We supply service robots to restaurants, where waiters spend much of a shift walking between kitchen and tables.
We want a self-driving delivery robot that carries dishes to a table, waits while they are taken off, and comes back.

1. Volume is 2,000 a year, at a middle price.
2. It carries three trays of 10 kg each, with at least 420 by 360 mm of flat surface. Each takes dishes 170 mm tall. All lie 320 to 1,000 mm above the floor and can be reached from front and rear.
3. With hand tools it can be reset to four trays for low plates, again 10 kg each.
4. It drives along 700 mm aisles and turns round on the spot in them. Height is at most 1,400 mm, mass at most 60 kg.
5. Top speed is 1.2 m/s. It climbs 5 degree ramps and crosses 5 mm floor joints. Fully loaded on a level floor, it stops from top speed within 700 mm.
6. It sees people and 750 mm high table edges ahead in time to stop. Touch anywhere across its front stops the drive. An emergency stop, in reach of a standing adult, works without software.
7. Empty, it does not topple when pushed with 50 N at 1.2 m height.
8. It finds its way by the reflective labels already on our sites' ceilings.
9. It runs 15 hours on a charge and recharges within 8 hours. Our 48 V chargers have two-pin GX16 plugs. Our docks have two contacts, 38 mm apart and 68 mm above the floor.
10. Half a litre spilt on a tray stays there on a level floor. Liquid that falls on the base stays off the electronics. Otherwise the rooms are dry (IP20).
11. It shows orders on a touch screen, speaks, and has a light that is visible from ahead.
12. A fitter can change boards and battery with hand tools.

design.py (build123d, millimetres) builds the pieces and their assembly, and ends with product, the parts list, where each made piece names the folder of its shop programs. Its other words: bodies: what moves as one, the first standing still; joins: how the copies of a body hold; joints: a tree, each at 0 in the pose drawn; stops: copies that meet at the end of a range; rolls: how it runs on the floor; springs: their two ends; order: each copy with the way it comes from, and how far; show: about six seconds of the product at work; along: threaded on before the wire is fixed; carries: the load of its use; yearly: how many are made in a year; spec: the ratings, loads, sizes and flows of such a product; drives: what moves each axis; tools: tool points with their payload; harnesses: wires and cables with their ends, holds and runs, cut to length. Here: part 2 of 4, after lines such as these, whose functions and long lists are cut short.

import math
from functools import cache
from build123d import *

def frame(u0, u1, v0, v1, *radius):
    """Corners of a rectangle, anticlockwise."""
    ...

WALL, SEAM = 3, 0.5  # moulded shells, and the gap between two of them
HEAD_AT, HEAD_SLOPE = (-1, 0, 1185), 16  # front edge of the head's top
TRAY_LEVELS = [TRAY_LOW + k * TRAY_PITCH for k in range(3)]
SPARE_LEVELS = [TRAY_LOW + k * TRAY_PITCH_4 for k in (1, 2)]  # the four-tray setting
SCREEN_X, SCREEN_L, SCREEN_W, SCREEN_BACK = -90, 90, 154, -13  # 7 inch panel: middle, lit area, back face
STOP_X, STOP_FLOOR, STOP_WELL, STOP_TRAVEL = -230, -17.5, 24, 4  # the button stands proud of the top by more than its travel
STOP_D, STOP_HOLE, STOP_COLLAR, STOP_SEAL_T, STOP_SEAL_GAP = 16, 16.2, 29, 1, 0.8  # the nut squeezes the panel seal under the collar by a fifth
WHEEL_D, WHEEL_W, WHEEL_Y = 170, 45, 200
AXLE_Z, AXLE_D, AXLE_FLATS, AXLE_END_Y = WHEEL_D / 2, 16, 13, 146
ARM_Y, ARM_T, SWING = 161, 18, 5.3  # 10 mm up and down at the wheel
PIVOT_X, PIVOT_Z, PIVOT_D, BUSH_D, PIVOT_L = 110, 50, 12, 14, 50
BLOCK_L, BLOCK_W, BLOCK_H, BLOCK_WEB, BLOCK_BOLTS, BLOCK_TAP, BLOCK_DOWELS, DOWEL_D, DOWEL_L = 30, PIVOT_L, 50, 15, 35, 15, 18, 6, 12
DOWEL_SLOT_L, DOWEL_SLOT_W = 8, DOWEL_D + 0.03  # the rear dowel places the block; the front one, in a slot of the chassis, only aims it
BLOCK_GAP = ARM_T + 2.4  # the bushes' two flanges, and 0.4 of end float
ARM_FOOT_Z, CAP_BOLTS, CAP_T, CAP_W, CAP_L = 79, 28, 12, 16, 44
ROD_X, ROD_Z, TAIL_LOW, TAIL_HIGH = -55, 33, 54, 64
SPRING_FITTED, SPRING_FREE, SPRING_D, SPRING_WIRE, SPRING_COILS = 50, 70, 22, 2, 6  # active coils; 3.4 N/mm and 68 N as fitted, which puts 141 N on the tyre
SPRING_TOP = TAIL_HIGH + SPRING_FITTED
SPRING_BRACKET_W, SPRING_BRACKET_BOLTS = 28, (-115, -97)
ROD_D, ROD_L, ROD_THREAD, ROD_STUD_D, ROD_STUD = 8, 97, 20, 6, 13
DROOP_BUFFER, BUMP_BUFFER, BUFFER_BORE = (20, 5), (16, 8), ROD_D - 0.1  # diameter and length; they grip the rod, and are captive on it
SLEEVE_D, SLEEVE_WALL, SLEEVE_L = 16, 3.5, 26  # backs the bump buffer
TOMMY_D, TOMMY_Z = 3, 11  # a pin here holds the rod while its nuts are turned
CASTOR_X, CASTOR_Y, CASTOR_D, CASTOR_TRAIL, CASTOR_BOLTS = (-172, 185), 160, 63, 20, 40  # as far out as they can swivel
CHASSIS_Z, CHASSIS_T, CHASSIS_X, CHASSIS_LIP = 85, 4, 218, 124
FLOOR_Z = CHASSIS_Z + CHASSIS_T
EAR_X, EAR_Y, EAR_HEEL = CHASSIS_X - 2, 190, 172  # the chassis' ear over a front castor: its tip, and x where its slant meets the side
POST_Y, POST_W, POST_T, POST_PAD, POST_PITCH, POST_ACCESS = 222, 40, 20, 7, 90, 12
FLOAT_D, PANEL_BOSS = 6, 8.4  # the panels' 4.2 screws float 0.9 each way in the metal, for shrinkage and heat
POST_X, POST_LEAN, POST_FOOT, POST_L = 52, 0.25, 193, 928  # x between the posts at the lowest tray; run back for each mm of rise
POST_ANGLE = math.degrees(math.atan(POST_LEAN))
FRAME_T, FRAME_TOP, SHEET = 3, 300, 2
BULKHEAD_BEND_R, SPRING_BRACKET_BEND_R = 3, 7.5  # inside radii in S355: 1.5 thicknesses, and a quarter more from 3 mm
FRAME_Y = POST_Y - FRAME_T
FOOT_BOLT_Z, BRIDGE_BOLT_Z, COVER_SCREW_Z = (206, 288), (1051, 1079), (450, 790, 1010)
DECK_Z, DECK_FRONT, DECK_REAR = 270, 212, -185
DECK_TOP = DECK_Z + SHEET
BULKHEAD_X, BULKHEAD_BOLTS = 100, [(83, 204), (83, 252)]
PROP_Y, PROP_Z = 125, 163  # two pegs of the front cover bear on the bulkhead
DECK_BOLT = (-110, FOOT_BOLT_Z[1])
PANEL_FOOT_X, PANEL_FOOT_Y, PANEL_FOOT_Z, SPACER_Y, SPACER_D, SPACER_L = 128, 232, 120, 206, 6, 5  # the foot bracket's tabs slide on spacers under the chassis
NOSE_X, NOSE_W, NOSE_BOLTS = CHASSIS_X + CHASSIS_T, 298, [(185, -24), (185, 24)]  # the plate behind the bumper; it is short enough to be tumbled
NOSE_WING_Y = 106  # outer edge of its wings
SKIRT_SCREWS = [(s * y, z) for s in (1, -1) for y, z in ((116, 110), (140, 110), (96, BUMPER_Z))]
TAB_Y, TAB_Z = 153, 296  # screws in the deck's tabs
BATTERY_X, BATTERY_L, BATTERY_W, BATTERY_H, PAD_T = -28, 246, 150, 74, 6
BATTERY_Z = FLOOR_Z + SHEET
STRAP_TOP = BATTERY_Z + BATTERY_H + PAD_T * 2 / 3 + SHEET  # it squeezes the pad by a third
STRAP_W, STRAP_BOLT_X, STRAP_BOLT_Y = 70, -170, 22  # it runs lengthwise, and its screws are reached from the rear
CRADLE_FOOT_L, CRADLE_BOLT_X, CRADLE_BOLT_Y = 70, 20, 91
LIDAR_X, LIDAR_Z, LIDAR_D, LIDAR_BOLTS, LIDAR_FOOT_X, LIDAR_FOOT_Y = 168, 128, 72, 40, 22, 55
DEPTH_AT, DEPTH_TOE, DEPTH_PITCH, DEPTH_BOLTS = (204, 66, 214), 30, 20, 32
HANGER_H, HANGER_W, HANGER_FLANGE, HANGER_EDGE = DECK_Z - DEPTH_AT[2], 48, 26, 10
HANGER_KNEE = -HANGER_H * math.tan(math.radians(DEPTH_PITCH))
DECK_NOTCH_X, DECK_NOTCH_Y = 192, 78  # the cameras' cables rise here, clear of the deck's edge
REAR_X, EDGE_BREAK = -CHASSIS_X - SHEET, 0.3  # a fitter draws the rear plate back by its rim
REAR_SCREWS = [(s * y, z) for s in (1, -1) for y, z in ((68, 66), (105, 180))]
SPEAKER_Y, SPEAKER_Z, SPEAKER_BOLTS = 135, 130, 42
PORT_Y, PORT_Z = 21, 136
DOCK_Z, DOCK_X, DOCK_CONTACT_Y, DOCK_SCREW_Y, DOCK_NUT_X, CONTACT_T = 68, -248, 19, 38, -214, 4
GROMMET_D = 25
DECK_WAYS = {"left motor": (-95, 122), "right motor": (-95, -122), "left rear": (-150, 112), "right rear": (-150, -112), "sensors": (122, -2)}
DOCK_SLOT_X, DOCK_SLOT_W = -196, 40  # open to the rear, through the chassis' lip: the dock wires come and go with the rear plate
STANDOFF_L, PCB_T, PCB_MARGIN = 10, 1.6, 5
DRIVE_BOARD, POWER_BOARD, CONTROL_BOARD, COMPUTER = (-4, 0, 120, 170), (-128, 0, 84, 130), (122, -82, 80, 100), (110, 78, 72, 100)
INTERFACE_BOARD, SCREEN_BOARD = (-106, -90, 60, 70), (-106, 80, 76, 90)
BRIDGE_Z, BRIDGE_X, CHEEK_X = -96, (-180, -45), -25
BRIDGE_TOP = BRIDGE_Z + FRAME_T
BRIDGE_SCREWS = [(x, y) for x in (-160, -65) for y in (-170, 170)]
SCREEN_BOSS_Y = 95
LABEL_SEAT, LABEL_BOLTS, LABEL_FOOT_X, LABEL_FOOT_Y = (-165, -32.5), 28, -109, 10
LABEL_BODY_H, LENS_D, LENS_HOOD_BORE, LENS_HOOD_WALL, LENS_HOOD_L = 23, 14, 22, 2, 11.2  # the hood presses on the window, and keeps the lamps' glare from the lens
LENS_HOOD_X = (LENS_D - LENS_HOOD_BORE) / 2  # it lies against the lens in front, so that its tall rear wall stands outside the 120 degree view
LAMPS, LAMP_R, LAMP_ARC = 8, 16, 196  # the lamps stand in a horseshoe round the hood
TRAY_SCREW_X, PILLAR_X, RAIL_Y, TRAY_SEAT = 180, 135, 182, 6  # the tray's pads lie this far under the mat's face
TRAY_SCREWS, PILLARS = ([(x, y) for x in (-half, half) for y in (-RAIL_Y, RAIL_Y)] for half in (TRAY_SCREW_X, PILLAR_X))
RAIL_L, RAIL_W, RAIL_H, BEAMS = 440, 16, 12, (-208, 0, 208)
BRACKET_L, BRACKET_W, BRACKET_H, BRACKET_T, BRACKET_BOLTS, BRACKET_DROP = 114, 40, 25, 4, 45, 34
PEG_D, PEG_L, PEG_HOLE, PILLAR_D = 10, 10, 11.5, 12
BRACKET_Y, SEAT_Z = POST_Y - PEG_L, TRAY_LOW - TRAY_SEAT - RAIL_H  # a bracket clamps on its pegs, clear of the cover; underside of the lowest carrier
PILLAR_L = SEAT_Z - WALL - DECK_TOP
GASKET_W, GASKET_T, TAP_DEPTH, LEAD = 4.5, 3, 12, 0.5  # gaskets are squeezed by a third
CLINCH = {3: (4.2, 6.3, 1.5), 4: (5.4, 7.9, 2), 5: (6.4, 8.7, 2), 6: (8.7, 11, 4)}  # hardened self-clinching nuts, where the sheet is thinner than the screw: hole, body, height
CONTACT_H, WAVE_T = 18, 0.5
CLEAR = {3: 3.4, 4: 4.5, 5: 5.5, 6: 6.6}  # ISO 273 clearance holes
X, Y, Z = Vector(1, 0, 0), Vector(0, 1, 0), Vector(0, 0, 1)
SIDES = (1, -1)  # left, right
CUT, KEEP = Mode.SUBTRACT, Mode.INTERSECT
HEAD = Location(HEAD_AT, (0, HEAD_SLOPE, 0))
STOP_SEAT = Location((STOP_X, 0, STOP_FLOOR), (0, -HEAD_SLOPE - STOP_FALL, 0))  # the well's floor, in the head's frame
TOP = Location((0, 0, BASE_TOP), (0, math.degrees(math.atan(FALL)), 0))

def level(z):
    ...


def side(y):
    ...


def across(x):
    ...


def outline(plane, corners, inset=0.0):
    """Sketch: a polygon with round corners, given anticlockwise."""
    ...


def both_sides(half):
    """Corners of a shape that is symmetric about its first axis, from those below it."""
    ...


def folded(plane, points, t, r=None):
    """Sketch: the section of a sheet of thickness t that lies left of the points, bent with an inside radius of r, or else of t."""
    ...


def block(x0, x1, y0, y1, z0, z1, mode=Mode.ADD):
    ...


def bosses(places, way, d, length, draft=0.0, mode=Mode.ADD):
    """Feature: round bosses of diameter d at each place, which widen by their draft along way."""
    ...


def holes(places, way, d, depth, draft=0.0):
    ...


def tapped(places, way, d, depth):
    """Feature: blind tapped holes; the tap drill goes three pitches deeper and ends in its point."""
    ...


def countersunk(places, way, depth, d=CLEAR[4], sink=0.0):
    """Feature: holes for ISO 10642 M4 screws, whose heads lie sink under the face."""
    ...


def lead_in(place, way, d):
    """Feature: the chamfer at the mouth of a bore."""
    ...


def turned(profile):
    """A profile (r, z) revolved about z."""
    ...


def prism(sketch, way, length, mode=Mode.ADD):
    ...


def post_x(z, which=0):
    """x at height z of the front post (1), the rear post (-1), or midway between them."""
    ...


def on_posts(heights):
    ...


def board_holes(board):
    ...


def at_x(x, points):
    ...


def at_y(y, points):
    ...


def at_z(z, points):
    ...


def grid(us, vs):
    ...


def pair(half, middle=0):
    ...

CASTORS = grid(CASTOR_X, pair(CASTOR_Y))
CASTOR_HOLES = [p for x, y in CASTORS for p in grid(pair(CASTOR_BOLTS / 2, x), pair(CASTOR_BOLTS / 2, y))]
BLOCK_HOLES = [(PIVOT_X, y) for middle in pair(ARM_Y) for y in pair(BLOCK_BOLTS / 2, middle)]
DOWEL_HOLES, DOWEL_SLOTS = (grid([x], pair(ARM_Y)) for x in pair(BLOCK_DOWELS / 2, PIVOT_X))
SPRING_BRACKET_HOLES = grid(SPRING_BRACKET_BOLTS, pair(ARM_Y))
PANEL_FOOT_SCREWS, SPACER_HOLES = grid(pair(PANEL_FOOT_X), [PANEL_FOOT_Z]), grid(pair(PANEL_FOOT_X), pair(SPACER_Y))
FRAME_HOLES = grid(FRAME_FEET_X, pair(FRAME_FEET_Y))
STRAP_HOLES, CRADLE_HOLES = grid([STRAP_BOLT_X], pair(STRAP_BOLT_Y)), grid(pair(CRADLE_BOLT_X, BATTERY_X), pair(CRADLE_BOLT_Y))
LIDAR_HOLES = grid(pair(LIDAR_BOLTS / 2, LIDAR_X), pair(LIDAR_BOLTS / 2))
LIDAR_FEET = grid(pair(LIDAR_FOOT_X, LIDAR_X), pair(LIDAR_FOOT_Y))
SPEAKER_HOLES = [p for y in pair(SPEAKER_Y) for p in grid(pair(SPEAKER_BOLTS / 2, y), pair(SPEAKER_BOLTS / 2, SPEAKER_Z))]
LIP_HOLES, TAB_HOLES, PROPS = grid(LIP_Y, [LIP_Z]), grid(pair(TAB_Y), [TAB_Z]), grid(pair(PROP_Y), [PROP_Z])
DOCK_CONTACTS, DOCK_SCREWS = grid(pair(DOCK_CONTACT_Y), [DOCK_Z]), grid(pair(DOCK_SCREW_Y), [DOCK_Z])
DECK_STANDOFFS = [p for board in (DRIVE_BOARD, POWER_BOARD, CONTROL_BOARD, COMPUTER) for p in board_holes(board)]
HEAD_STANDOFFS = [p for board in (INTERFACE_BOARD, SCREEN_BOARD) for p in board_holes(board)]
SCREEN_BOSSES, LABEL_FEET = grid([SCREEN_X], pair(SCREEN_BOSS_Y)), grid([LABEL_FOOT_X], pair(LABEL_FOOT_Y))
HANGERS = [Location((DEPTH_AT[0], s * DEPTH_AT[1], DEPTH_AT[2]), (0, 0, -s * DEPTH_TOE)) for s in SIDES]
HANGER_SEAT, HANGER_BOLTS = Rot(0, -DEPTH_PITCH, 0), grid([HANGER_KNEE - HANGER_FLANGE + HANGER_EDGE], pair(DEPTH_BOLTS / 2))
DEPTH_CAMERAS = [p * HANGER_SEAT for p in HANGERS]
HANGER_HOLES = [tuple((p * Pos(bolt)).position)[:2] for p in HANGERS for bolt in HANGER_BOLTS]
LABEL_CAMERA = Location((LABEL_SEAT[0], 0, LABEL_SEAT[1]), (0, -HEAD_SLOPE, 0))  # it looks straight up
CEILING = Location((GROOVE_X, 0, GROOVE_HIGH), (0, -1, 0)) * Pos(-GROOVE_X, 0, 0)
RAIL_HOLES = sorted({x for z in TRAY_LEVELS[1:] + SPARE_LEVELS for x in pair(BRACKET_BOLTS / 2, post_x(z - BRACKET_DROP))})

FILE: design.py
# ---------------------------------------------------------------- sheet metal
@cache
def make_chassis_plate(slot_stock=0.0):
    edge = CHASSIS_X - 2 * CHASSIS_T - 2
    bay = [(-94, -POST_Y, 3), (-94, -174, 4), (-70, -174, 3), (-70, -144, 6), (-24, -104, 6), (24, -104, 6), (76, -148, 6), (76, -174, 3), (94, -174, 4), (94, -POST_Y, 3)]
    ear = [(EAR_HEEL, -POST_Y, 6), (EAR_X, -EAR_Y, 10), (EAR_X, -124, 6), (edge, -116, 6)]  # over the front castor
    with BuildPart() as plate:
        prism(outline(level(CHASSIS_Z), both_sides([(-edge, -190, 10), (-172, -POST_Y, 6), *bay, *ear])), Z, CHASSIS_T)
        prism(folded(side(-100), [(-CHASSIS_X, CHASSIS_LIP), (-CHASSIS_X, CHASSIS_Z), (CHASSIS_X, CHASSIS_Z), (CHASSIS_X, CHASSIS_LIP)], CHASSIS_T), Y, 200)
        prism(outline(level(CHASSIS_Z), both_sides([(REAR_X, -DOCK_SLOT_W / 2), (DOCK_SLOT_X, -DOCK_SLOT_W / 2, 8)])), Z, CHASSIS_LIP - CHASSIS_Z, CUT)
        for places, d in ((CASTOR_HOLES + FRAME_HOLES + NOSE_BOLTS + SPRING_BRACKET_HOLES, CLINCH[6][0]), (SPACER_HOLES + LIDAR_FEET + CRADLE_HOLES + STRAP_HOLES, 4), (BLOCK_HOLES, CLEAR[6]), (DOWEL_HOLES, DOWEL_D)):
            holes(at_z(CHASSIS_Z, places), Z, d, CHASSIS_T)
        with BuildSketch(level(CHASSIS_Z)), Locations(DOWEL_SLOTS):
            SlotOverall(DOWEL_SLOT_L - 2 * slot_stock, DOWEL_SLOT_W - 2 * slot_stock)
        extrude(amount=CHASSIS_T, mode=CUT)
        holes(at_x(-CHASSIS_X, LIP_HOLES), X, 4, CHASSIS_T)
    return plate.part


@cache
def make_bumper_plate():
    under = CHASSIS_Z - CHASSIS_T
    wing = [(45, 94), (45, 35, 6), (NOSE_WING_Y, 35, 6), (NOSE_WING_Y, 72, 10), (NOSE_W / 2, 87, 6), (NOSE_W / 2, CHASSIS_LIP, 8)]  # clear of the castor's swivel
    web = wing + [(-y, *rest) for y, *rest in reversed(wing)]
    with BuildPart() as plate:
        prism(outline(across(CHASSIS_X), web), X, CHASSIS_T)
        prism(folded(side(-40), [(165, under), (NOSE_X, under), (NOSE_X, CHASSIS_LIP)], CHASSIS_T), Y, 80)  # the tongue is screwed from below
        holes(at_z(under, NOSE_BOLTS), Z, 7, CHASSIS_T)
        holes(at_x(CHASSIS_X, SKIRT_SCREWS), X, 5, CHASSIS_T)
    return plate.part


@cache
def make_left_side_frame():
    arch = [(-96, 80), (-96, 134, 40), (-42, 187, 40), (42, 187, 40), (96, 134, 40), (96, 80)]
    notch = [(160, 136, 4), (116, 136, 4), (116, 186, 4), (160, 186, 4)]  # clear of the lidar's view
    with BuildPart() as plate:
        prism(folded(across(-160), [(188, FLOOR_Z), (POST_Y, FLOOR_Z), (POST_Y, FRAME_TOP)], FRAME_T), X, 320)
        prism(outline(side(180), [(-160, 80), *arch, (160, 80), *notch, (160, FRAME_TOP, 8), (-135, FRAME_TOP, 8), (-160, 270, 20)]), Y, 50, KEEP)
        prism(outline(side(180), frame(-120, -10, 208, 254, 12)), Y, 50, CUT)
        holes(at_z(FLOOR_Z, FRAME_HOLES), Z, CLEAR[6], FRAME_T)
        holes(at_z(FLOOR_Z, SPACER_HOLES), Z, CLEAR[5], FRAME_T)  # room for the screws' tips
        for places, d in ((on_posts(FOOT_BOLT_Z[:1]), CLINCH[6][0]), (on_posts(FOOT_BOLT_Z[1:]), CLEAR[6]), ([*BULKHEAD_BOLTS, DECK_BOLT], CLEAR[5])):
            holes(at_y(FRAME_Y, places), Y, d, FRAME_T)
    return plate.part


@cache
def make_right_side_frame():
    with BuildPart() as plate:
        mirror(make_left_side_frame(), Plane.XZ)
    return plate.part


@cache
def make_foot_bracket():
    tab, half = CHASSIS_Z - (SPACER_L + SHEET) / 2, 10
    with BuildPart() as bracket:
        prism(outline(side(PANEL_FOOT_Y), frame(*pair(PANEL_FOOT_X + half), *pair(half, PANEL_FOOT_Z), 4)), -Y, SHEET)
        for x in pair(PANEL_FOOT_X):
            prism(folded(across(x - half), [(SPACER_Y - 8, tab), (PANEL_FOOT_Y, tab), (PANEL_FOOT_Y, PANEL_FOOT_Z)], SHEET), X, 2 * half)
            prism(outline(level(tab), frame(*pair(SPACER_D / 2 + 2, x), *pair(SPACER_D / 2 + 0.15, SPACER_Y), 2)), Z, SHEET, CUT)
        holes(at_y(PANEL_FOOT_Y, PANEL_FOOT_SCREWS), -Y, CLEAR[5], SHEET)
    return bracket.part


@cache
def make_spring_bracket():
    flange, web, floor = CHASSIS_Z - CHASSIS_T, ROD_X - 23, ROD_Z - CHASSIS_T
    with BuildPart() as bracket:
        prism(folded(side(-SPRING_BRACKET_W / 2), [(SPRING_BRACKET_BOLTS[0] - 10, flange), (web, flange), (web, floor), (ROD_X + 13, floor)], CHASSIS_T, SPRING_BRACKET_BEND_R), Y, SPRING_BRACKET_W)
        holes(at_z(flange, grid(SPRING_BRACKET_BOLTS, [0])), Z, CLEAR[6], CHASSIS_T)
        holes([(ROD_X, 0, floor)], Z, ROD_STUD_D + 0.2, CHASSIS_T)
    return bracket.part


@cache
def make_bulkhead():
    front = BULKHEAD_X + SHEET
    with BuildPart() as plate:
        prism(folded(level(191), [(68, -FRAME_Y), (front, -FRAME_Y), (front, FRAME_Y), (68, FRAME_Y)], SHEET, BULKHEAD_BEND_R), Z, 74)
        holes(at_y(-POST_Y, BULKHEAD_BOLTS), Y, CLINCH[5][0], 2 * POST_Y)
        for y in pair(PROP_Y):
            prism(outline(across(BULKHEAD_X), [(y - 14, PROP_Z - 11, 6), (y + 14, PROP_Z - 11, 6), (y + 50, 196), (y - 50, 196)]), X, SHEET)
        holes(at_x(BULKHEAD_X, PROPS), X, 7, SHEET)
    return plate.part


@cache
def make_deck():
    rear, front, edge = DECK_REAR + 5, DECK_FRONT - 5, FRAME_Y - 5
    notch = [(front, -DECK_NOTCH_Y - 20, 10), (DECK_NOTCH_X, -DECK_NOTCH_Y, 10)]
    with BuildPart() as deck:
        prism(outline(level(DECK_Z), both_sides([(rear, -185, 10), (-150, -edge, 10), (185, -edge, 10), (front, -190, 10), *notch])), Z, SHEET)
        prism(folded(across(-130), [(-FRAME_Y, FRAME_TOP), (-FRAME_Y, DECK_Z), (FRAME_Y, DECK_Z), (FRAME_Y, FRAME_TOP)], SHEET), X, 285)
        prism(folded(side(-140), [(0, DECK_TOP), (DECK_REAR, DECK_TOP), (DECK_REAR, DECK_Z - 16)], SHEET), Y, 280)
        for y in pair(TAB_Y):
            prism(folded(side(y - 20), [(0, DECK_Z), (DECK_FRONT, DECK_Z), (DECK_FRONT, TAB_Z + 9)], SHEET), Y, 40)
        for places, d in ((DECK_STANDOFFS, 4.2), (PILLARS + HANGER_HOLES, CLEAR[4]), (DECK_WAYS.values(), GROMMET_D)):
            holes(at_z(DECK_Z, places), Z, d, SHEET)
        holes(at_y(-POST_Y, on_posts(FOOT_BOLT_Z[1:])), Y, CLINCH[6][0], 2 * POST_Y)
        holes(at_y(-POST_Y, [DECK_BOLT]), Y, CLINCH[5][0], 2 * POST_Y)
        holes(at_x(DECK_FRONT, TAB_HOLES), -X, CLEAR[5], SHEET)
    return deck.part


@cache
def make_battery_cradle():
    rear, front = pair(BATTERY_L / 2 + 1 + SHEET, BATTERY_X)
    half, wall = BATTERY_W / 2 - SHEET, BATTERY_W / 2 + 1 + SHEET
    with BuildPart() as cradle:
        prism(folded(side(-half), [(rear, 124), (rear, FLOOR_Z), (front, FLOOR_Z), (front, 124)], SHEET), Y, 2 * half)
        for x in pair(78, BATTERY_X):  # side walls, ahead of the feet and behind them
            prism(folded(across(x - 36), [(-wall, 124), (-wall, FLOOR_Z), (wall, FLOOR_Z), (wall, 124)], SHEET), X, 72)
        prism(outline(level(FLOOR_Z), frame(*pair(CRADLE_FOOT_L / 2, BATTERY_X), -100, 100, 4)), Z, SHEET)
        prism(outline(across(front - SHEET), frame(*pair(STRAP_W / 2 + 12), 110, STRAP_TOP + 7, 6)), X, SHEET)  # the strap's front end sits in a slot here
        block(front - 2 * SHEET, front + 1, *pair(STRAP_W / 2 + SEAM), *pair(SHEET / 2 + SEAM, STRAP_TOP - SHEET / 2), CUT)
        holes(at_z(FLOOR_Z, CRADLE_HOLES), Z, CLEAR[4], SHEET)
    return cradle.part


def hat(x, width, half, foot, low, high):
    """Feature: a top-hat strip that stands across the robot."""
    top = high - SHEET
    prism(folded(across(x - width / 2), [(-foot, low), (-half, low), (-half, top), (half, top), (half, low), (foot, low)], SHEET), X, width)


@cache
def make_battery_strap():
    rear, front = pair(BATTERY_L / 2 + 1 + SHEET + SEAM, BATTERY_X)
    with BuildPart() as strap:
        prism(folded(side(-STRAP_W / 2), [(STRAP_BOLT_X - 10, FLOOR_Z), (rear, FLOOR_Z), (rear, STRAP_TOP - SHEET), (front + 1, STRAP_TOP - SHEET)], SHEET), Y, STRAP_W)
        holes(at_z(FLOOR_Z, STRAP_HOLES), Z, CLEAR[4], SHEET)
    return strap.part


PAD = frame(-70, 70, *pair(STRAP_W / 2), 3)


@cache
def make_battery_pad():
    with BuildPart() as pad:
        prism(outline(Plane.XY, PAD), Z, PAD_T)
    return pad.part


@cache
def make_lidar_bracket():
    with BuildPart() as bracket:
        hat(LIDAR_X, 66, 40, 65, FLOOR_Z, LIDAR_Z)
        holes(at_z(FLOOR_Z, LIDAR_FEET), Z, CLEAR[4], SHEET)
        holes(at_z(LIDAR_Z, LIDAR_HOLES), -Z, CLEAR[3], SHEET)
    return bracket.part


@cache
def make_camera_hanger():
    tip = tuple((HANGER_SEAT * Pos(0, 0, -HANGER_EDGE)).position)[::2]
    with BuildPart() as hanger:
        prism(folded(side(-HANGER_W / 2), [tip, (HANGER_KNEE, HANGER_H), (HANGER_KNEE - HANGER_FLANGE, HANGER_H)], SHEET), Y, HANGER_W)
        holes(at_x(0, grid(pair(DEPTH_BOLTS / 2), [0])), -Plane(HANGER_SEAT).x_dir, CLEAR[3], SHEET)
        holes(at_z(HANGER_H, HANGER_BOLTS), -Z, CLINCH[4][0], SHEET)
    return hanger.part


REAR_OUTLINE = [(-166, 96, 6), (-80, 96, 6), (-80, 54, 6), (80, 54, 6), (80, 96, 6), (166, 96, 6), (166, 210, 6), (-166, 210, 6)]


@cache
def make_rear_plate(edge_break=EDGE_BREAK):
    with BuildPart() as plate:
        prism(outline(across(REAR_X), REAR_OUTLINE), X, SHEET)
        if edge_break:
            chamfer(plate.faces().filter_by(Axis.X).edges(), edge_break)
        for places, d in ((LIP_HOLES, CLEAR[4]), (REAR_SCREWS, CLINCH[4][0]), (SPEAKER_HOLES, CLINCH[3][0]), (grid(pair(SPEAKER_Y), [SPEAKER_Z]), 48), (DOCK_CONTACTS, 10), (DOCK_SCREWS, 4.6),
                          ([(-PORT_Y, PORT_Z)], 20), ([(PORT_Y, PORT_Z)], 16.2)):  # 20 mm round rocker, GX16 socket
            holes(at_x(REAR_X, places), X, d, SHEET)
    return plate.part


@cache
def make_dock_contact():
    with BuildPart() as contact:
        prism(outline(Plane.YZ, frame(-14, 14, *pair(CONTACT_H / 2), 3)), -X, CONTACT_T)
        countersunk([(-CONTACT_T, 0, 0)], X, CONTACT_T)
    return contact.part


@cache
def make_head_bridge():
    rear, front = BRIDGE_X
    cheek = [(rear, -80), (rear, -116, 10), (-140, -190, 10), (-112, -190, 10), (CHEEK_X, -162, 10), (CHEEK_X, -135, 10), (front, -104, 4), (front, -80)]
    with BuildPart() as bridge:
        prism(folded(across(rear), [(POST_Y, -210), (POST_Y, BRIDGE_TOP), (-POST_Y, BRIDGE_TOP), (-POST_Y, -210)], FRAME_T), X, 180)
        extrude(outline(Plane.XZ, cheek), 240, both=True, mode=KEEP)
        prism(folded(side(-150), [(rear - 7, BRIDGE_Z + 22), (rear - 7, BRIDGE_Z), (front + 7, BRIDGE_Z), (front + 7, BRIDGE_Z + 22)], FRAME_T), Y, 300)
        for s in SIDES:
            block(-128, -84, s * 185, s * 230, -132, -80, CUT)  # cable way through the bend
        holes([(HEAD.inverse() * Pos(p)).position for p in at_y(-POST_Y, on_posts(BRIDGE_BOLT_Z))], Y, CLEAR[6], 2 * POST_Y)
        holes(at_z(BRIDGE_Z, HEAD_STANDOFFS), Z, 4.2, FRAME_T)
        holes(at_z(BRIDGE_Z, BRIDGE_SCREWS), Z, CLINCH[4][0], FRAME_T)
        holes(at_z(BRIDGE_Z, LABEL_FEET), Z, 3, FRAME_T)
    return bridge.part


@cache
def make_label_bracket():
    tip, knee = (tuple((LABEL_CAMERA * Pos(x, 0, -SHEET)).position)[::2] for x in (-19, 23))
    heel = (knee[0] + (knee[1] - BRIDGE_TOP) * math.tan(math.radians(HEAD_SLOPE)), BRIDGE_TOP)
    with BuildPart() as bracket:
        prism(folded(side(-20), [tip, knee, heel, (LABEL_FOOT_X + 8, BRIDGE_TOP)], SHEET), Y, 40)
        holes(at_z(BRIDGE_TOP, LABEL_FEET), Z, CLEAR[3], SHEET)
        holes([(LABEL_CAMERA * Pos(0, y)).position for y in pair(LABEL_BOLTS / 2)], -Plane(LABEL_CAMERA).z_dir, CLEAR[3], SHEET)
    return bracket.part


@cache
def make_screen_clamp():
    with BuildPart() as clamp:
        prism(outline(Plane.XY, frame(-12, 12, *pair(SCREEN_BOSS_Y + 7), 4)), -Z, SHEET)
        holes(at_z(0, grid([0], pair(SCREEN_BOSS_Y))), -Z, CLEAR[3], SHEET)
    return clamp.part


SCREEN_GLASS = frame(*pair(SCREEN_L / 2 + 6), *pair(SCREEN_W / 2 + 6), 2)


@cache
def make_screen_gasket():
    with BuildPart() as gasket:
        prism(outline(Plane.XY, SCREEN_GLASS), Z, GASKET_T)
        prism(outline(Plane.XY, SCREEN_GLASS, GASKET_W), Z, GASKET_T, CUT)
    return gasket.part


# ---------------------------------------------------------------- posts and tray carriers
POST_SECTION = frame(*pair(POST_W / 2), 0, POST_T, 2)
POST_HOLLOW = [(-17, 3.5, 1), (-10, 3.5, 1), (-6.5, POST_PAD, 1), (6.5, POST_PAD, 1), (10, 3.5, 1), (17, 3.5, 1), (17, POST_T - 2.5, 1), (-17, POST_T - 2.5, 1)]


def up_post(heights, y=0):
    return [(0, y, (z - POST_FOOT) * math.hypot(1, POST_LEAN)) for z in heights]


@cache
def make_post():
    with BuildPart() as post:
        prism(outline(Plane.XY, POST_SECTION), Z, POST_L)
        prism(outline(Plane.XY, POST_HOLLOW), Z, POST_L, CUT)
        holes(up_post(FOOT_BOLT_Z), Y, CLEAR[6], POST_PAD)
        holes(up_post(BRIDGE_BOLT_Z), Y, 6, POST_PAD)
        holes(up_post(z - BRACKET_DROP for z in TRAY_LEVELS[1:] + SPARE_LEVELS), Y, 5, POST_PAD)
        holes(up_post(COVER_SCREW_Z), Y, FLOAT_D, POST_PAD)
        holes(up_post(FOOT_BOLT_Z + COVER_SCREW_Z, POST_T), -Y, POST_ACCESS, 3)  # the foot's screws and the side panel's bosses enter here
    return post.part


@cache
def make_tray_bracket():
    with BuildPart() as bracket:
        extrude(outline(Plane.YZ, [(0, 0), (BRACKET_W, 0), (BRACKET_W, BRACKET_T), (BRACKET_T, BRACKET_T), (BRACKET_T, BRACKET_H), (0, BRACKET_H)]), BRACKET_L / 2, both=True)
        holes(at_z(0, grid(pair(BRACKET_BOLTS / 2), [BRACKET_Y - RAIL_Y])), Z, CLEAR[5], BRACKET_T)
        holes(at_y(0, grid(pair(POST_PITCH / 2), [BRACKET_DROP - TRAY_SEAT - RAIL_H])), Y, CLEAR[5], BRACKET_T)
    return bracket.part


@cache
def make_tray_rail():
    with BuildPart() as rail:
        Box(RAIL_L, RAIL_W, RAIL_H)
        holes(at_z(RAIL_H / 2, grid(RAIL_HOLES, [0])), -Z, 5, RAIL_H)  # a pair for each level
        holes(at_z(RAIL_H / 2, grid(pair(TRAY_SCREW_X), [0])), -Z, 4, RAIL_H)
        countersunk(at_z(RAIL_H / 2, grid(pair(PILLAR_X), [0])), -Z, RAIL_H)  # for the lowest level
        holes(at_y(RAIL_W / 2, grid(BEAMS, [0])), -Y, CLEAR[5], RAIL_W)
    return rail.part


BEAM_L = 2 * RAIL_Y - RAIL_W


@cache
def make_cross_beam():
    with BuildPart() as beam:
        Box(RAIL_W, BEAM_L, RAIL_H)
        for s in SIDES:
            tapped([(0, s * BEAM_L / 2, 0)], Y * -s, 5, TAP_DEPTH)
    return beam.part


@cache
def make_tray_pillar():
    with BuildPart() as pillar:
        bosses([(0, 0, 0)], Z, PILLAR_D, PILLAR_L)
        tapped([(0, 0, 0)], Z, 4, TAP_DEPTH)
        tapped([(0, 0, PILLAR_L)], -Z, 4, TAP_DEPTH)
    return pillar.part


# ---------------------------------------------------------------- suspension
ARM_TOP, ARM_EYE = 110, 15
ARM_OUTLINE = [(ROD_X - 14, TAIL_LOW, 3), (-28, TAIL_LOW, 4), (-25, ARM_FOOT_Z, 2), (28, ARM_FOOT_Z, 6), (88, PIVOT_Z - ARM_EYE, 30), *((PIVOT_X + ARM_EYE, z, 14) for z in pair(ARM_EYE, PIVOT_Z)),
               (92, PIVOT_Z + ARM_EYE, 20), (26, ARM_TOP, 30), (-33, ARM_TOP, 16), (-41, TAIL_HIGH, 2), (ROD_X - 14, TAIL_HIGH, 3)]
SEAT_W, SEAT_TOP, TAIL_HOLE = AXLE_D + 0.2, AXLE_Z + AXLE_FLATS / 2, 12.5
TAIL_HOLE_X = ROD_X - 0.7  # the rod wanders 1.3 each way from here over the swing


@cache
def make_swing_arm():
    with BuildPart() as arm:
        extrude(outline(Plane.XZ, ARM_OUTLINE), ARM_T / 2, both=True)
        block(*pair(SEAT_W / 2), *pair(ARM_T), 0, SEAT_TOP, CUT)  # seat for the flats of the motor's shaft
        holes([(PIVOT_X, -ARM_T / 2, PIVOT_Z)], Y, BUSH_D, ARM_T)  # H7 for the bushes
        for s in SIDES:
            lead_in((PIVOT_X, s * ARM_T / 2, PIVOT_Z), Y * -s, BUSH_D)
        holes([(TAIL_HOLE_X, 0, TAIL_LOW)], Z, TAIL_HOLE, 20)
        tapped(at_z(ARM_FOOT_Z, grid(pair(CAP_BOLTS / 2), [0])), Z, 6, TAP_DEPTH)
    return arm.part


@cache
def make_clamp_cap():
    with BuildPart() as cap:
        block(*pair(CAP_L / 2), *pair(CAP_W / 2), -CAP_T, 0)
        holes(at_z(0, grid(pair(CAP_BOLTS / 2), [0])), -Z, CLEAR[6], CAP_T)
    return cap.part


@cache
def make_pivot_block():
    """A fork: the pin's shoulder lies in both cheeks, and its nut only keeps it in."""
    z = PIVOT_Z - CHASSIS_Z
    with BuildPart() as pivot:
        block(*pair(BLOCK_L / 2), *pair(BLOCK_W / 2), -BLOCK_H, 0)
        block(*pair(BLOCK_L), *pair(BLOCK_GAP / 2), -BLOCK_H, -BLOCK_WEB, CUT)
        holes([(0, -BLOCK_W / 2, z)], Y, PIVOT_D, BLOCK_W)  # H7 for the ISO 7379 shoulder screw
        lead_in((0, BLOCK_W / 2, z), -Y, PIVOT_D)
        tapped(at_z(0, grid([0], pair(BLOCK_BOLTS / 2))), -Z, 6, BLOCK_TAP)
        for x in pair(BLOCK_DOWELS / 2):
            holes([(x, 0, 0)], -Z, DOWEL_D, BLOCK_WEB)  # H7 for the ISO 2338 dowels, which set the wheel's toe
            lead_in((x, 0, 0), -Z, DOWEL_D)
    return pivot.part


ROD_RELIEF_D, ROD_RELIEF = 4.6, 2


@cache
def make_guide_rod():
    r, stud, neck = ROD_D / 2, ROD_STUD_D / 2, ROD_RELIEF_D / 2
    with BuildPart() as rod:
        add(turned([(0, -ROD_STUD), (stud - 0.8, -ROD_STUD), (stud, 0.8 - ROD_STUD), (stud, -ROD_RELIEF), (neck, -ROD_RELIEF), (neck, 0), (r, 0), (r, ROD_L - 1), (r - 1, ROD_L), (0, ROD_L)]))
        holes([(0, -r, TOMMY_Z)], Y, TOMMY_D, ROD_D)
    return rod.part


@cache
def ring(bore, d, length):
    with BuildPart() as tube:
        with BuildSketch():
            Circle(d / 2)
            Circle(bore / 2, mode=CUT)
        extrude(amount=length)
    return tube.part


def make_suspension_spring():
    return ring(SPRING_D - 2 * SPRING_WIRE, SPRING_D, SPRING_FITTED)


def make_stop_sleeve():
    return ring(SLEEVE_D - 2 * SLEEVE_WALL, SLEEVE_D, SLEEVE_L)


def make_droop_buffer():
    return ring(BUFFER_BORE, *DROOP_BUFFER)


def make_bump_buffer():
    return ring(BUFFER_BORE, *BUMP_BUFFER)


# ---------------------------------------------------------------- circuit boards
@cache
def bare_board(board):
    length, width = board[2:]
    with BuildPart() as pcb:
        with BuildSketch():
            RectangleRounded(length, width, 3)
            with Locations(board_holes((0, 0, length, width))):
                Circle(1.6, mode=CUT)
        extrude(amount=PCB_T)
    return pcb.part


def make_drive_board():
    return bare_board(DRIVE_BOARD)


def make_power_board():
    return bare_board(POWER_BOARD)


def make_control_board():
    return bare_board(CONTROL_BOARD)


def make_interface_board():
    return bare_board(INTERFACE_BOARD)


# ---------------------------------------------------------------- standard parts
def hex_socket(top, across_flats, depth):
    with BuildSketch(level(top), mode=Mode.PRIVATE) as socket:
        RegularPolygon(across_flats / 2, 6, major_radius=False)
    extrude(socket.sketch, -depth, mode=CUT)


@cache
def screw(standard, d, length):
    """ISO7380 button head, ISO4762 cap, ISO10642 countersunk, ISO7045 pan head or TAPPING screw."""
    r = d / 2
    rim, high = {"ISO7380": (min(0.95 * d, 5.25), 0.55 * d), "ISO4762": (5, d), "ISO10642": (1.12 * d, 0), "ISO7045": (2.8, 2.4), "TAPPING": (0.95 * d, 0.83 * d)}[standard]
    tip = [(0.1 * d, -length), (r, 0.8 * d - length)] if standard == "TAPPING" else [(0.76 * r, -length), (r, 0.24 * r - length)]
    head = {"ISO10642": [(r, r - rim), (rim, 0)], "ISO4762": [(r, 0), (rim, 0), (rim, high - 0.5), (rim - 0.5, high)]}.get(standard, [(r, 0), (rim, 0), (rim, 0.3 * high), (0.82 * rim, 0.7 * high), (0.5 * rim, high)])
    with BuildPart() as part:
        add(turned([(0, -length), *tip, *head, (0, high)]))
        if standard in ("ISO7045", "TAPPING"):
            with Locations((0, 0, high)):
                Box(0.8 * d, 0.2 * d, high, mode=CUT)
                Box(0.2 * d, 0.8 * d, high, mode=CUT)
        else:
            hex_socket(high, 5 if standard == "ISO4762" else {4: 2.5, 5: 3, 6: 4}[d], 0.38 * d)
    return part.part


@cache
def nut(d, across_flats, high, collar=0):
    with BuildPart() as part:
        with BuildSketch():
            RegularPolygon(across_flats / 2, 6, major_radius=False)
        extrude(amount=high)
        if collar:
            bosses([(0, 0, high)], Z, 0.94 * across_flats, collar, -20)
        holes([(0, 0, 0)], Z, d, high + collar)
    return part.part


@cache
def clinch_nut(d):
    shank, body, high = CLINCH[d]
    with BuildPart() as part:
        add(turned([(d / 2, -0.9), (shank / 2, -0.9), (shank / 2, 0), (body / 2, 0), (body / 2, high), (d / 2, high)]))
    return part.part


@cache
def make_shoulder_screw():
    with BuildPart() as pin:
        add(turned([(0, -16), (4.2, -16), (5, -15.2), (5, -3), (3.9, -3), (3.9, 0), (PIVOT_D / 2 - 0.02, 0), (PIVOT_D / 2 - 0.02, PIVOT_L), (9, PIVOT_L), (9, PIVOT_L + 9), (0, PIVOT_L + 9)]))
        hex_socket(PIVOT_L + 9, 6, 5)
    return pin.part


@cache
def make_dowel():
    with BuildPart() as dowel:
        bosses([(0, 0, 0)], Z, DOWEL_D, DOWEL_L)
        chamfer(dowel.edges().filter_by(GeomType.CIRCLE), 0.6)
    return dowel.part


@cache
def make_bush():
    bore, seat = PIVOT_D / 2 + 0.02, BUSH_D / 2
    with BuildPart() as bush:
        add(turned([(bore, -8), (seat - 0.4, -8), (seat, -7.2), (seat, 0), (10, 0), (10, 1), (bore, 1)]))
    return bush.part

@cache
def make_grommet():
    r = GROMMET_D / 2
    with BuildPart() as grommet:
        add(turned([(r - 3, -2, 1), (r + 2, -2, 1), (r + 2, 0), (r, 0), (r, SHEET), (r + 3, SHEET), (r + 3, SHEET + 2, 1), (r - 3, SHEET + 2, 1)]))
    return grommet.part


MOUNT_H = 4.6


@cache
def make_tie_mount():
    with BuildPart() as mount:
        block(-8, 8, -8, 8, 0, 1.6)
        block(-5, 5, -3, 3, 0, MOUNT_H)
        block(-2.5, 2.5, -3, 3, 1.6, 3.4, CUT)
    return mount.part


# ---------------------------------------------------------------- bought units
HUB_BEARINGS = (-26, 10)


@cache
def make_hub_stator():
    end, shoulder = AXLE_END_Y - WHEEL_Y, ARM_Y + ARM_T / 2 - WHEEL_Y
    with BuildPart() as stator:
        add(turned([(4.5, end), (AXLE_D / 2, end), (AXLE_D / 2, shoulder), (10.5, shoulder), (10.5, -26.1), (8.47, -26.1), (8.47, -15.9), (11, -15.9), (11, -13), (30, -13), (30, -11.4), (13, -11.4), (13, -2),
                    (38, -2), (38, -12), (58.4, -12), (58.4, 12), (38, 12), (38, 2), (11, 2), (11, 9.9), (8.47, 9.9), (8.47, 19.5), (4.5, 19.5)]))  # hollow shaft, encoder board, web, laminations
        with PolarLocations(52, 27):
            Box(16, 3, 24, mode=CUT)
        for s in SIDES:
            block(-9, 9, s * AXLE_FLATS / 2, s * 9, end, shoulder, CUT)
        bosses([(0, 0, end)], Z, 9, 6)  # seal round the leads
    return stator.part


@cache
def make_hub_rotor():
    with BuildPart() as rotor:
        add(turned([(17.5, -26), (23, -26), (27, -21), (68, -21), (68, 21), (27, 21), (23, 24), (0, 24), (0, 21), (15, 21), (15, 20), (17.5, 20), (17.5, 10), (22, 10), (22, 17), (62, 17), (62, -17), (22, -17), (22, -16), (17.5, -16)]))
        with PolarLocations(60.7, 30):
            Box(3.4, 11, 24)  # 15 pole pairs
    return rotor.part


@cache
def make_tyre():
    with BuildPart() as tyre:
        add(turned([(68, -WHEEL_W / 2), (WHEEL_D / 2, -WHEEL_W / 2, 9), (WHEEL_D / 2, WHEEL_W / 2, 9), (68, WHEEL_W / 2)]))
        add([turned(frame(WHEEL_D / 2 - 2, WHEEL_D, *pair(1, z))) for z in pair(6)], mode=CUT)
    return tyre.part


CASTOR_AXLE = (-CASTOR_TRAIL, CASTOR_D / 2 - CHASSIS_Z)


@cache
def make_castor_plate():
    with BuildPart() as plate:
        prism(outline(Plane.XY, frame(-27, 27, -27, 27, 6)), -Z, 2.5)
        holes(at_z(0, grid(pair(CASTOR_BOLTS / 2), pair(CASTOR_BOLTS / 2))), -Z, CLEAR[6], 2.5)
        add(turned([(0, -16), (7, -16), (7, -13.7), (5, -13.7), (5, -6.5), (20, -6.5), (17, -2.5), (0, -2.5)]))  # upper race and king pin
    return plate.part


@cache
def make_castor_fork():
    x, z = CASTOR_AXLE
    with BuildPart() as fork:
        prism(folded(across(-40), [(14, -70), (14, -11), (-14, -11), (-14, -70)], 2.5), X, 62)
        extrude(outline(Plane.XZ, [(-21, -10), (x - 11, z - 9, 7), (x + 8, z - 9, 7), (21, -20), (21, -10)]), 20, both=True, mode=KEEP)
        bosses([(0, 0, -11)], Z, 42, 4.4, -15)  # lower race
        holes([(0, 0, -15)], Z, 10.1, 10)
        bosses([(x, -14.5, z)], Y, 8, 29)
    return fork.part


@cache
def make_castor_wheel():
    r = CASTOR_D / 2
    with BuildPart() as wheel:
        add(Location((CASTOR_AXLE[0], 0, CASTOR_AXLE[1]), (90, 0, 0)) * turned(both_sides([(4.05, -11.3), (9, -11.3), (9, -7), (r - 9, -7), (r - 9, -10), (r, -10, 5)])))
    return wheel.part


@cache
def make_battery():
    with BuildPart() as battery:
        block(*pair(BATTERY_L / 2), *pair(BATTERY_W / 2), 0, BATTERY_H)
        fillet(battery.edges(), 4)
        socket_bodies(BATTERY_SOCKETS)
    return battery.part


@cache
def make_lidar():
    r = LIDAR_D / 2
    with BuildPart() as lidar:
        add(turned([(0, 0), (r, 0), (r, 21, 1), (r - 5, 21), (r - 5, 22), (r - 3, 22), (r - 5, 41, 3), (0, 41)]))
        holes(at_z(0, grid(pair(LIDAR_BOLTS / 2), pair(LIDAR_BOLTS / 2))), Z, 3, 6)
        holes(at_x(r, grid(pair(11), [30])), -X, 11, 12)  # laser and lens
    return lidar.part


@cache
def make_depth_camera():
    with BuildPart() as camera:
        prism(outline(Plane.YZ, frame(-45, 45, -12.5, 12.5, 8)), X, 25)
        holes(at_x(0, grid(pair(DEPTH_BOLTS / 2), [0])), X, 3, 6)
        holes(at_x(25, grid((-25, 0, 25), [0])), -X, 10, 1)
    return camera.part


@cache
def make_label_camera():
    with BuildPart() as camera:
        prism(outline(Plane.XY, frame(-17, 17, -19, 19, 4)), Z, LABEL_BODY_H)
        add(turned([(0, 0), (LENS_D / 2, 0), (LENS_D / 2, 28), (5, 30), (0, 30)]))
        with Locations((LENS_HOOD_X, 0, LABEL_BODY_H + 1.5)), PolarLocations(LAMP_R, LAMPS, -LAMP_ARC / 2, LAMP_ARC, endpoint=True):
            Cylinder(2.5, 3)  # infrared lamps
        holes(at_z(0, grid([0], pair(LABEL_BOLTS / 2))), Z, 3, 6)
    return camera.part


SOCKET_SIZES = {"RJ45": (16, 13.5, 21), "USB-A": (14.5, 7, 14), "XT30": (10.2, 5.2, 8), "JST XH 2": (7.4, 5.8, 7), "JST PH 2": (5.9, 4.5, 6), "JST PH 4": (9.9, 4.5, 6), "JST PH 5": (11.9, 4.5, 6), "DF13 2x10": (16, 5.4, 4.5), "U.FL": (2.6, 2.6, 1.3)}
# Sockets: kind, middle of the mouth, way out, way along the row
COMPUTER_SOCKETS = {"net": ("RJ45", (-14, 50, PCB_T + 6.75), Y, X), "label": ("USB-A", (10, 50, PCB_T + 3.5), Y, X), "left": ("USB-A", (36, 26, PCB_T + 3.5), X, Y), "right": ("USB-A", (36, -26, PCB_T + 3.5), X, Y),
                    "power": ("JST XH 2", (-30, -6, PCB_T + 7), Z, Y), "sound": ("JST PH 4", (-30, 18, PCB_T + 6), Z, Y), "serial": ("JST PH 5", (-14, -43, PCB_T + 6), Z, X)}
SCREEN_SOCKETS = {"net": ("RJ45", (8, 45, PCB_T + 6.75), Y, X), "power": ("JST XH 2", (18, -38, PCB_T + 7), Z, X), "panel": ("DF13 2x10", (31, 15, PCB_T + 4.5), Z, Y), "aerial": ("U.FL", (33, -18, PCB_T + 1.3), Z, X)}
BATTERY_SOCKETS = {"power": ("XT30", (-BATTERY_L / 2 - 4, 50, 58), -X, Y), "thermistor": ("JST PH 2", (-BATTERY_L / 2 - 4, 65, 58), -X, Y)}


def socket_bodies(sockets):
    for kind, mouth, out, row in sockets.values():
        wide, high, deep = SOCKET_SIZES[kind]
        prism(outline(Plane(mouth, row, out), frame(*pair(wide / 2), *pair(high / 2))), -out, deep)


def module(board, sockets, sink):
    with BuildPart() as unit:
        add(bare_board(board))
        socket_bodies(sockets)
        block(*pair(sink), *pair(sink), PCB_T, 6)
        add([Solid.make_box(2 * sink, 1.5, 9, Plane((-sink, y, 6))) for y in range(-sink, sink, 5)])
    return unit.part


def make_computer():
    return module(COMPUTER, COMPUTER_SOCKETS, 19)


def make_screen_computer():
    return module(SCREEN_BOARD, SCREEN_SOCKETS, 14)


@cache
def make_screen():
    with BuildPart() as screen:
        prism(outline(Plane.XY, SCREEN_GLASS), Z, 8)
        block(22, 27.4, -8, 8, -4.5, 0)
    return screen.part


@cache
def make_aerial():
    with BuildPart() as aerial:
        block(-6, 6, -22, 22, 0, 1)
    return aerial.part


STOP_TAGS = 3.8  # pitch of the two contacts' solder tags


@cache
def make_stop_body():
    with BuildPart() as body:
        add(turned([(0, -28), (7.5, -28), (7.5, -12), (STOP_D / 2, -12), (STOP_D / 2, 0), (STOP_COLLAR / 2, 0), (STOP_COLLAR / 2, 4, 1), (5.1, 4), (5.1, -9), (0, -9)]))
        block(7.4, 9, -8, 8, -28, 0, CUT)
        for y in (*pair(STOP_TAGS / 2), *pair(1.5 * STOP_TAGS)):
            block(-1.4, 1.4, *pair(0.25, y), -34, -28)
    return body.part


@cache
def make_stop_button():
    with BuildPart() as button:
        add(turned([(0, STOP_TRAVEL - 9), (5, STOP_TRAVEL - 9), (5, 8.5), (20, 8.5, 1), (20, 21, 7), (0, 22)]))
    return button.part


SPEAKER_FRAME_W = 52  # frame's width, both ways
SPEAKER_FRAME_DEEP = 32  # depth behind the flange
SPEAKER_FRAME_CUT = 48  # cut-out
SPEAKER_FRAME_PITCH = 42  # between the screw holes, both ways
SPEAKER_FRAME_HOLE = 3.4  # screw hole
SPEAKER_FRAME_TRAY = 18  # basket depth
SPEAKER_FRAME_MAG = 40  # magnet diameter
SPEAKER_FRAME_MAG_T = 8  # magnet thickness
SPEAKER_FRAME_MAG_ID = 20  # magnet's hole
SPEAKER_FRAME_PLATE = 3  # thickness of each steel plate at the magnet


def make_speaker_frame_frame():
    a, b = SPEAKER_FRAME_CUT / 2 - 1.5, min(SPEAKER_FRAME_MAG / 2 + 3, SPEAKER_FRAME_CUT / 2 - 2)
    with BuildPart() as frame:
        with BuildSketch(Plane.XZ):  # 0.8 mm sheet, pressed to a bowl
            with BuildLine():
                Polyline((0, -SPEAKER_FRAME_TRAY), (b, -SPEAKER_FRAME_TRAY), (a + 0.9, 0), (a + 0.9, 0.8), (a, 0.8), (b - 0.9, -SPEAKER_FRAME_TRAY + 0.8), (0, -SPEAKER_FRAME_TRAY + 0.8), close=True)
            make_face()
        revolve(axis=Axis.Z)
        with PolarLocations((a + b) / 2, 4):
            with Locations((0, 0, -SPEAKER_FRAME_TRAY * 0.48)):
                Box(12, SPEAKER_FRAME_CUT * 0.42, SPEAKER_FRAME_TRAY * 0.5, mode=Mode.SUBTRACT)  # windows behind the cone
        with BuildSketch():
            with BuildSketch(mode=Mode.PRIVATE) as rounds:
                Circle(SPEAKER_FRAME_W / 2)
                with GridLocations(SPEAKER_FRAME_PITCH, SPEAKER_FRAME_PITCH, 2, 2):
                    Circle(SPEAKER_FRAME_HOLE)
            make_hull(rounds.sketch.edges())
            Circle(a, mode=Mode.SUBTRACT)
            with GridLocations(SPEAKER_FRAME_PITCH, SPEAKER_FRAME_PITCH, 2, 2):
                Circle(SPEAKER_FRAME_HOLE / 2, mode=Mode.SUBTRACT)
        extrude(amount=0.8)
        with Locations((0, 0, -SPEAKER_FRAME_TRAY), (0, 0, -SPEAKER_FRAME_TRAY - SPEAKER_FRAME_PLATE - SPEAKER_FRAME_MAG_T)):
            Cylinder(SPEAKER_FRAME_MAG / 2 - 1, SPEAKER_FRAME_PLATE, align=(Align.CENTER, Align.CENTER, Align.MAX))
        with Locations((0, 0, -SPEAKER_FRAME_TRAY)):
            Cylinder(SPEAKER_FRAME_MAG_ID / 2 - 2, SPEAKER_FRAME_DEEP - SPEAKER_FRAME_TRAY, align=(Align.CENTER, Align.CENTER, Align.MAX))  # the pole
    return frame.part


def make_speaker_frame_magnet():
    with BuildPart() as magnet:
        with Locations((0, 0, -SPEAKER_FRAME_TRAY - SPEAKER_FRAME_PLATE)):
            Cylinder(SPEAKER_FRAME_MAG / 2, SPEAKER_FRAME_MAG_T, align=(Align.CENTER, Align.CENTER, Align.MAX))
            Cylinder(SPEAKER_FRAME_MAG_ID / 2, SPEAKER_FRAME_MAG_T, align=(Align.CENTER, Align.CENTER, Align.MAX), mode=Mode.SUBTRACT)
        chamfer(magnet.edges().filter_by(GeomType.CIRCLE), 0.5)
    return magnet.part


def make_speaker_frame_cone():
    a, c, low, roll = SPEAKER_FRAME_CUT / 2 - 1.5, SPEAKER_FRAME_MAG_ID / 2 - 1.4, -SPEAKER_FRAME_TRAY + 2.5, 0.08 * SPEAKER_FRAME_W
    with BuildPart() as cone:
        with BuildSketch(Plane.XZ):  # edge, half-round roll, cone and dust cap: one curve drawn twice, 0.4 mm apart
            with BuildLine():
                for z in (0.8, 1.2):
                    Line((a + 1.5, z), (a - 0.5, z))
                    ThreePointArc((a - 0.5, z), (a - 0.5 - roll / 2, z + 0.35 * roll), (a - 0.5 - roll, z))
                    Line((a - 0.5 - roll, z), (c, low + z))
                    ThreePointArc((c, low + z), (c / 2, low + z + 0.26 * c), (0, low + z + 0.35 * c))
                Line((a + 1.5, 0.8), (a + 1.5, 1.2))
                Line((0, low + 0.35 * c + 0.8), (0, low + 0.35 * c + 1.2))
            make_face()
        revolve(axis=Axis.Z)
        with BuildSketch(Plane.XY.offset(0.8)):  # the card ring that holds the edge down
            Circle(SPEAKER_FRAME_W / 2 - 0.5)
            Circle(a + 0.5, mode=Mode.SUBTRACT)
            with GridLocations(SPEAKER_FRAME_PITCH, SPEAKER_FRAME_PITCH, 2, 2):
                Circle(SPEAKER_FRAME_HOLE, mode=Mode.SUBTRACT)
        extrude(amount=1.2)
    return cone.part


def make_speaker_frame_terminals():
    inner = SPEAKER_FRAME_MAG / 2 - 0.9
    long = min(SPEAKER_FRAME_CUT / 2 - 0.8, SPEAKER_FRAME_MAG / 2 + 8) - inner  # so that the tags pass the cut-out
    with BuildPart() as terminals:
        with Locations((0, -inner, -SPEAKER_FRAME_TRAY)):
            Box(10, 2.8, 1, align=(Align.CENTER, Align.MAX, Align.MAX))  # fibre board under the bowl's floor
        with Locations((-3, -inner, -SPEAKER_FRAME_TRAY - 1), (3, -inner, -SPEAKER_FRAME_TRAY - 1)):
            Box(2.4, long, 0.5, align=(Align.CENTER, Align.MAX, Align.MAX))
    return terminals.part


@cache
def make_main_switch():
    with BuildPart() as switch:
        add(turned([(0, -14), (9.85, -14), (9.85, -7), (10.5, -2.1), (9.85, -2.1), (9.85, 0), (11.5, 0), (11.5, 2), (8.3, 2), (7.5, 4.4), (0, 3.5)]))
        for x in pair(3.5):
            block(*pair(0.4, x), -2.4, 2.4, -22, -14)
    return switch.part


@cache
def make_charge_socket():
    with BuildPart() as socket:
        add(turned([(0, -7.5), (8, -7.5), (8, -2.5), (9.5, -2.5), (9.5, 0), (8, 0), (8, 11.5), (6.6, 11.5), (6.6, 1), (0, 1)]))  # flange behind the panel; nut and plug share the M16 x 1
        bosses(at_z(-12, grid(pair(3.8), [0])), Z, 2, 21.5)
    return socket.part


# ---------------------------------------------------------------- where each copy stands
def facing(places, way):
    return [Plane(tuple(p), z_dir=way).location for p in places]


def inward(y, points):
    """On both sides, facing the middle of the robot: the left ones first."""
    return [p for s in SIDES for p in facing(at_y(s * y, points), Y * -s)]


def outward(y, points):
    return [p * Rot(180, 0, 0) for p in inward(y, points)]


def each_side(x, y, z, turn=False):
    return [Location((x, s * y, z), (0, 0, 180 * (turn and s < 0))) for s in SIDES]


def in_head(places):
    return [HEAD * p for p in places]


HOME, BOARD_Z, HEAD_BOARD_Z, UPPER_LEVELS = [Location()], DECK_Z + STANDOFF_L, BRIDGE_Z + STANDOFF_L, TRAY_LEVELS[1:]
CAP_Z, RAIL_DROP = AXLE_Z - AXLE_FLATS / 2, TRAY_SEAT + RAIL_H / 2
HUBS = [Plane((0, s * WHEEL_Y, AXLE_Z), X, Y * s).location for s in SIDES]
BRACKETS = [Location((post_x(z - BRACKET_DROP), s * BRACKET_Y, z - TRAY_SEAT - RAIL_H), (180, 0, 0) if s > 0 else (0, 180, 0)) for z in UPPER_LEVELS for s in SIDES]
UP_POST = Vector(-POST_LEAN, 0, 1).normalized()
MAST_TIES = [Plane((post_x(z, -1) + POST_W / 2 / UP_POST.Z, s * (POST_Y + POST_T / 2), z), UP_POST, Y.cross(UP_POST)).location for s in SIDES for z in range(360, 1061, 140)]
DECK_TIES = {"left motor": (-50, 122, 0), "right motor": (-50, -122, 0), "control": (5, -104, 0), "computer": (5, 104, 0), "sound": (-30, 155, 0), "feed": (-62, -155, 0), "mast": (42, -180, 90),
             "rear": (-166, -84, 110)}  # x, y, turn
REAR_TIES = {"panel": (-24, 176, Y), "dock": (0, 106, -Z), "left": (80, 200, -Y), "middle": (-12, 200, -Y), "right": (-104, 200, -Y)}  # y, z, along
SPEAKER_PARTS = ["Speaker frame", "Speaker magnet", "Speaker cone", "Speaker terminals"]
STOP = HEAD * STOP_SEAT * Pos(0, 0, STOP_SEAL_GAP)
AT = {
    **dict.fromkeys(["Chassis plate", "Bumper plate", "Left side frame", "Right side frame", "Bulkhead", "Deck", "Battery cradle", "Battery strap", "Lidar bracket", "Rear plate", "Dock block", "Left side panel", "Right side panel",
                     "Left inner cover", "Right inner cover", "Front skirt", "Front cover", "Base cover", "Rear skirt", "Bumper", "Contact strip", "Depth window"], HOME),
    **dict.fromkeys(["Head bridge", "Label bracket", "Upper head shell", "Lower head shell"], [HEAD]),
    **dict.fromkeys(["Castor plate", "Castor fork", "Castor wheel"], [Pos(p) for p in at_z(CHASSIS_Z, CASTORS)]),
    **dict.fromkeys(["Hub stator", "Hub rotor", "Tyre"], HUBS),
    **dict.fromkeys(["Light guide", "LED strip"], [CEILING]),
    "Castor screw": facing(at_z(CHASSIS_Z - 2.5, CASTOR_HOLES), -Z),
    "Upper chassis nut": facing(at_z(FLOOR_Z, CASTOR_HOLES + NOSE_BOLTS + SPRING_BRACKET_HOLES), Z),
    "Lower chassis nut": facing(at_z(CHASSIS_Z, FRAME_HOLES), -Z),
    "Hub bearing": [p * Pos(0, 0, z) for p in HUBS for z in HUB_BEARINGS],
    "Swing arm": each_side(0, ARM_Y, 0),
    "Clamp cap": each_side(0, ARM_Y, CAP_Z),
    "Cap screw": facing([(x, s * ARM_Y, CAP_Z - CAP_T) for s in SIDES for x in pair(CAP_BOLTS / 2)], -Z),
    "Pivot block": each_side(PIVOT_X, ARM_Y, CHASSIS_Z, turn=True),
    "Block dowel": [Pos(x, s * ARM_Y, FLOOR_Z - DOWEL_L) for s in SIDES for x in pair(BLOCK_DOWELS / 2, PIVOT_X)],
    "Block screw": facing(at_z(FLOOR_Z, BLOCK_HOLES), Z),
    "Pivot pin": outward(ARM_Y + BLOCK_W / 2 - PIVOT_L, [(PIVOT_X, PIVOT_Z)]),
    "Pivot washer": inward(ARM_Y - BLOCK_W / 2, [(PIVOT_X, PIVOT_Z)]),
    "Pivot nut": inward(ARM_Y - BLOCK_W / 2 - 2, [(PIVOT_X, PIVOT_Z)]),
    "Pivot bush": [facing([(PIVOT_X, s * (ARM_Y + k * ARM_T / 2), PIVOT_Z)], Y * s * k)[0] for s in SIDES for k in SIDES],
    "Spring bracket": each_side(0, ARM_Y, 0),
    "Spring bracket screw": facing(at_z(CHASSIS_Z - CHASSIS_T, SPRING_BRACKET_HOLES), -Z),
    "Guide rod": each_side(ROD_X, ARM_Y, ROD_Z),
    "Rod nut": facing([(ROD_X, s * ARM_Y, ROD_Z - CHASSIS_T) for s in SIDES], -Z),
    "Droop buffer": each_side(ROD_X, ARM_Y, ROD_Z),
    "Bump buffer": each_side(ROD_X, ARM_Y, SPRING_TOP - SLEEVE_L - BUMP_BUFFER[1]),
    "Stop sleeve": each_side(ROD_X, ARM_Y, SPRING_TOP - SLEEVE_L),
    "Suspension spring": each_side(ROD_X, ARM_Y, TAIL_HIGH),
    "Spring washer": each_side(ROD_X, ARM_Y, SPRING_TOP),
    "Preload nut": each_side(ROD_X, ARM_Y, SPRING_TOP + 2),
    "Battery": [Pos(BATTERY_X, 0, BATTERY_Z)],
    "Battery pad": [Pos(BATTERY_X, 0, BATTERY_Z + BATTERY_H)],
    "Cradle screw": facing(at_z(FLOOR_Z + SHEET, CRADLE_HOLES), Z),
    "Strap screw": facing(at_z(FLOOR_Z + SHEET, STRAP_HOLES), Z),
    "Lidar": [Pos(LIDAR_X, 0, LIDAR_Z)],
    "Lidar screw": facing(at_z(LIDAR_Z - SHEET, LIDAR_HOLES), -Z),
    "Lidar foot screw": facing(at_z(FLOOR_Z + SHEET, LIDAR_FEET), Z),
    "Frame screw": facing(at_z(FLOOR_Z + FRAME_T, FRAME_HOLES), Z),
    "Deck screw": outward(POST_Y, [*BULKHEAD_BOLTS, DECK_BOLT]),
    "Deck nut": inward(FRAME_Y - SHEET, [DECK_BOLT]),
    "Bulkhead nut": inward(FRAME_Y - SHEET, BULKHEAD_BOLTS),
    "Post": [Location((post_x(POST_FOOT, k), s * POST_Y, POST_FOOT), (0, -POST_ANGLE, 180 * (s < 0))) for s in SIDES for k in SIDES],
    "Post screw": outward(POST_Y + POST_PAD, on_posts(FOOT_BOLT_Z)),
    "Lower post nut": inward(FRAME_Y, on_posts(FOOT_BOLT_Z[:1])),
    "Upper post nut": inward(FRAME_Y - SHEET, on_posts(FOOT_BOLT_Z[1:])),
    "Depth camera": DEPTH_CAMERAS,
    "Camera hanger": HANGERS,
    "Depth camera screw": [p * q for p in DEPTH_CAMERAS for q in facing(at_x(-SHEET, grid(pair(DEPTH_BOLTS / 2), [0])), -X)],
    "Hanger screw": facing(at_z(DECK_TOP, HANGER_HOLES), Z),
    "Hanger nut": facing(at_z(DECK_Z - SHEET, HANGER_HOLES), -Z),
    "Tray pillar": facing(at_z(DECK_TOP, PILLARS), Z),
    "Pillar screw": facing(at_z(DECK_Z, PILLARS), -Z),
    "Seat screw": facing(at_z(SEAT_Z + RAIL_H, PILLARS), Z),
    "Deck grommet": facing(at_z(DECK_Z, DECK_WAYS.values()), Z),
    "Deck tie mount": [Location((x, y, DECK_TOP), (0, 0, turn)) for x, y, turn in DECK_TIES.values()],
    "Post tie mount": MAST_TIES,
    "Bulkhead tie mount": [Plane((BULKHEAD_X + SHEET, y, 215), Z, X).location for y in (-24, 0)],
    "Lidar tie mount": [Plane((LIDAR_X, -42, 114), X, -Y).location],
    "Rear tie mount": [Plane((-CHASSIS_X, y, z), along, X).location for y, z, along in REAR_TIES.values()],
    "Cover tie mount": [CEILING * Location((156, 54, WALL), (0, 0, 40)), TOP * Plane((186, 84, -WALL), -Y, -Z).location],
    "Bridge tie mount": [HEAD * Location((-106, -168, BRIDGE_TOP), (0, 0, 90))],
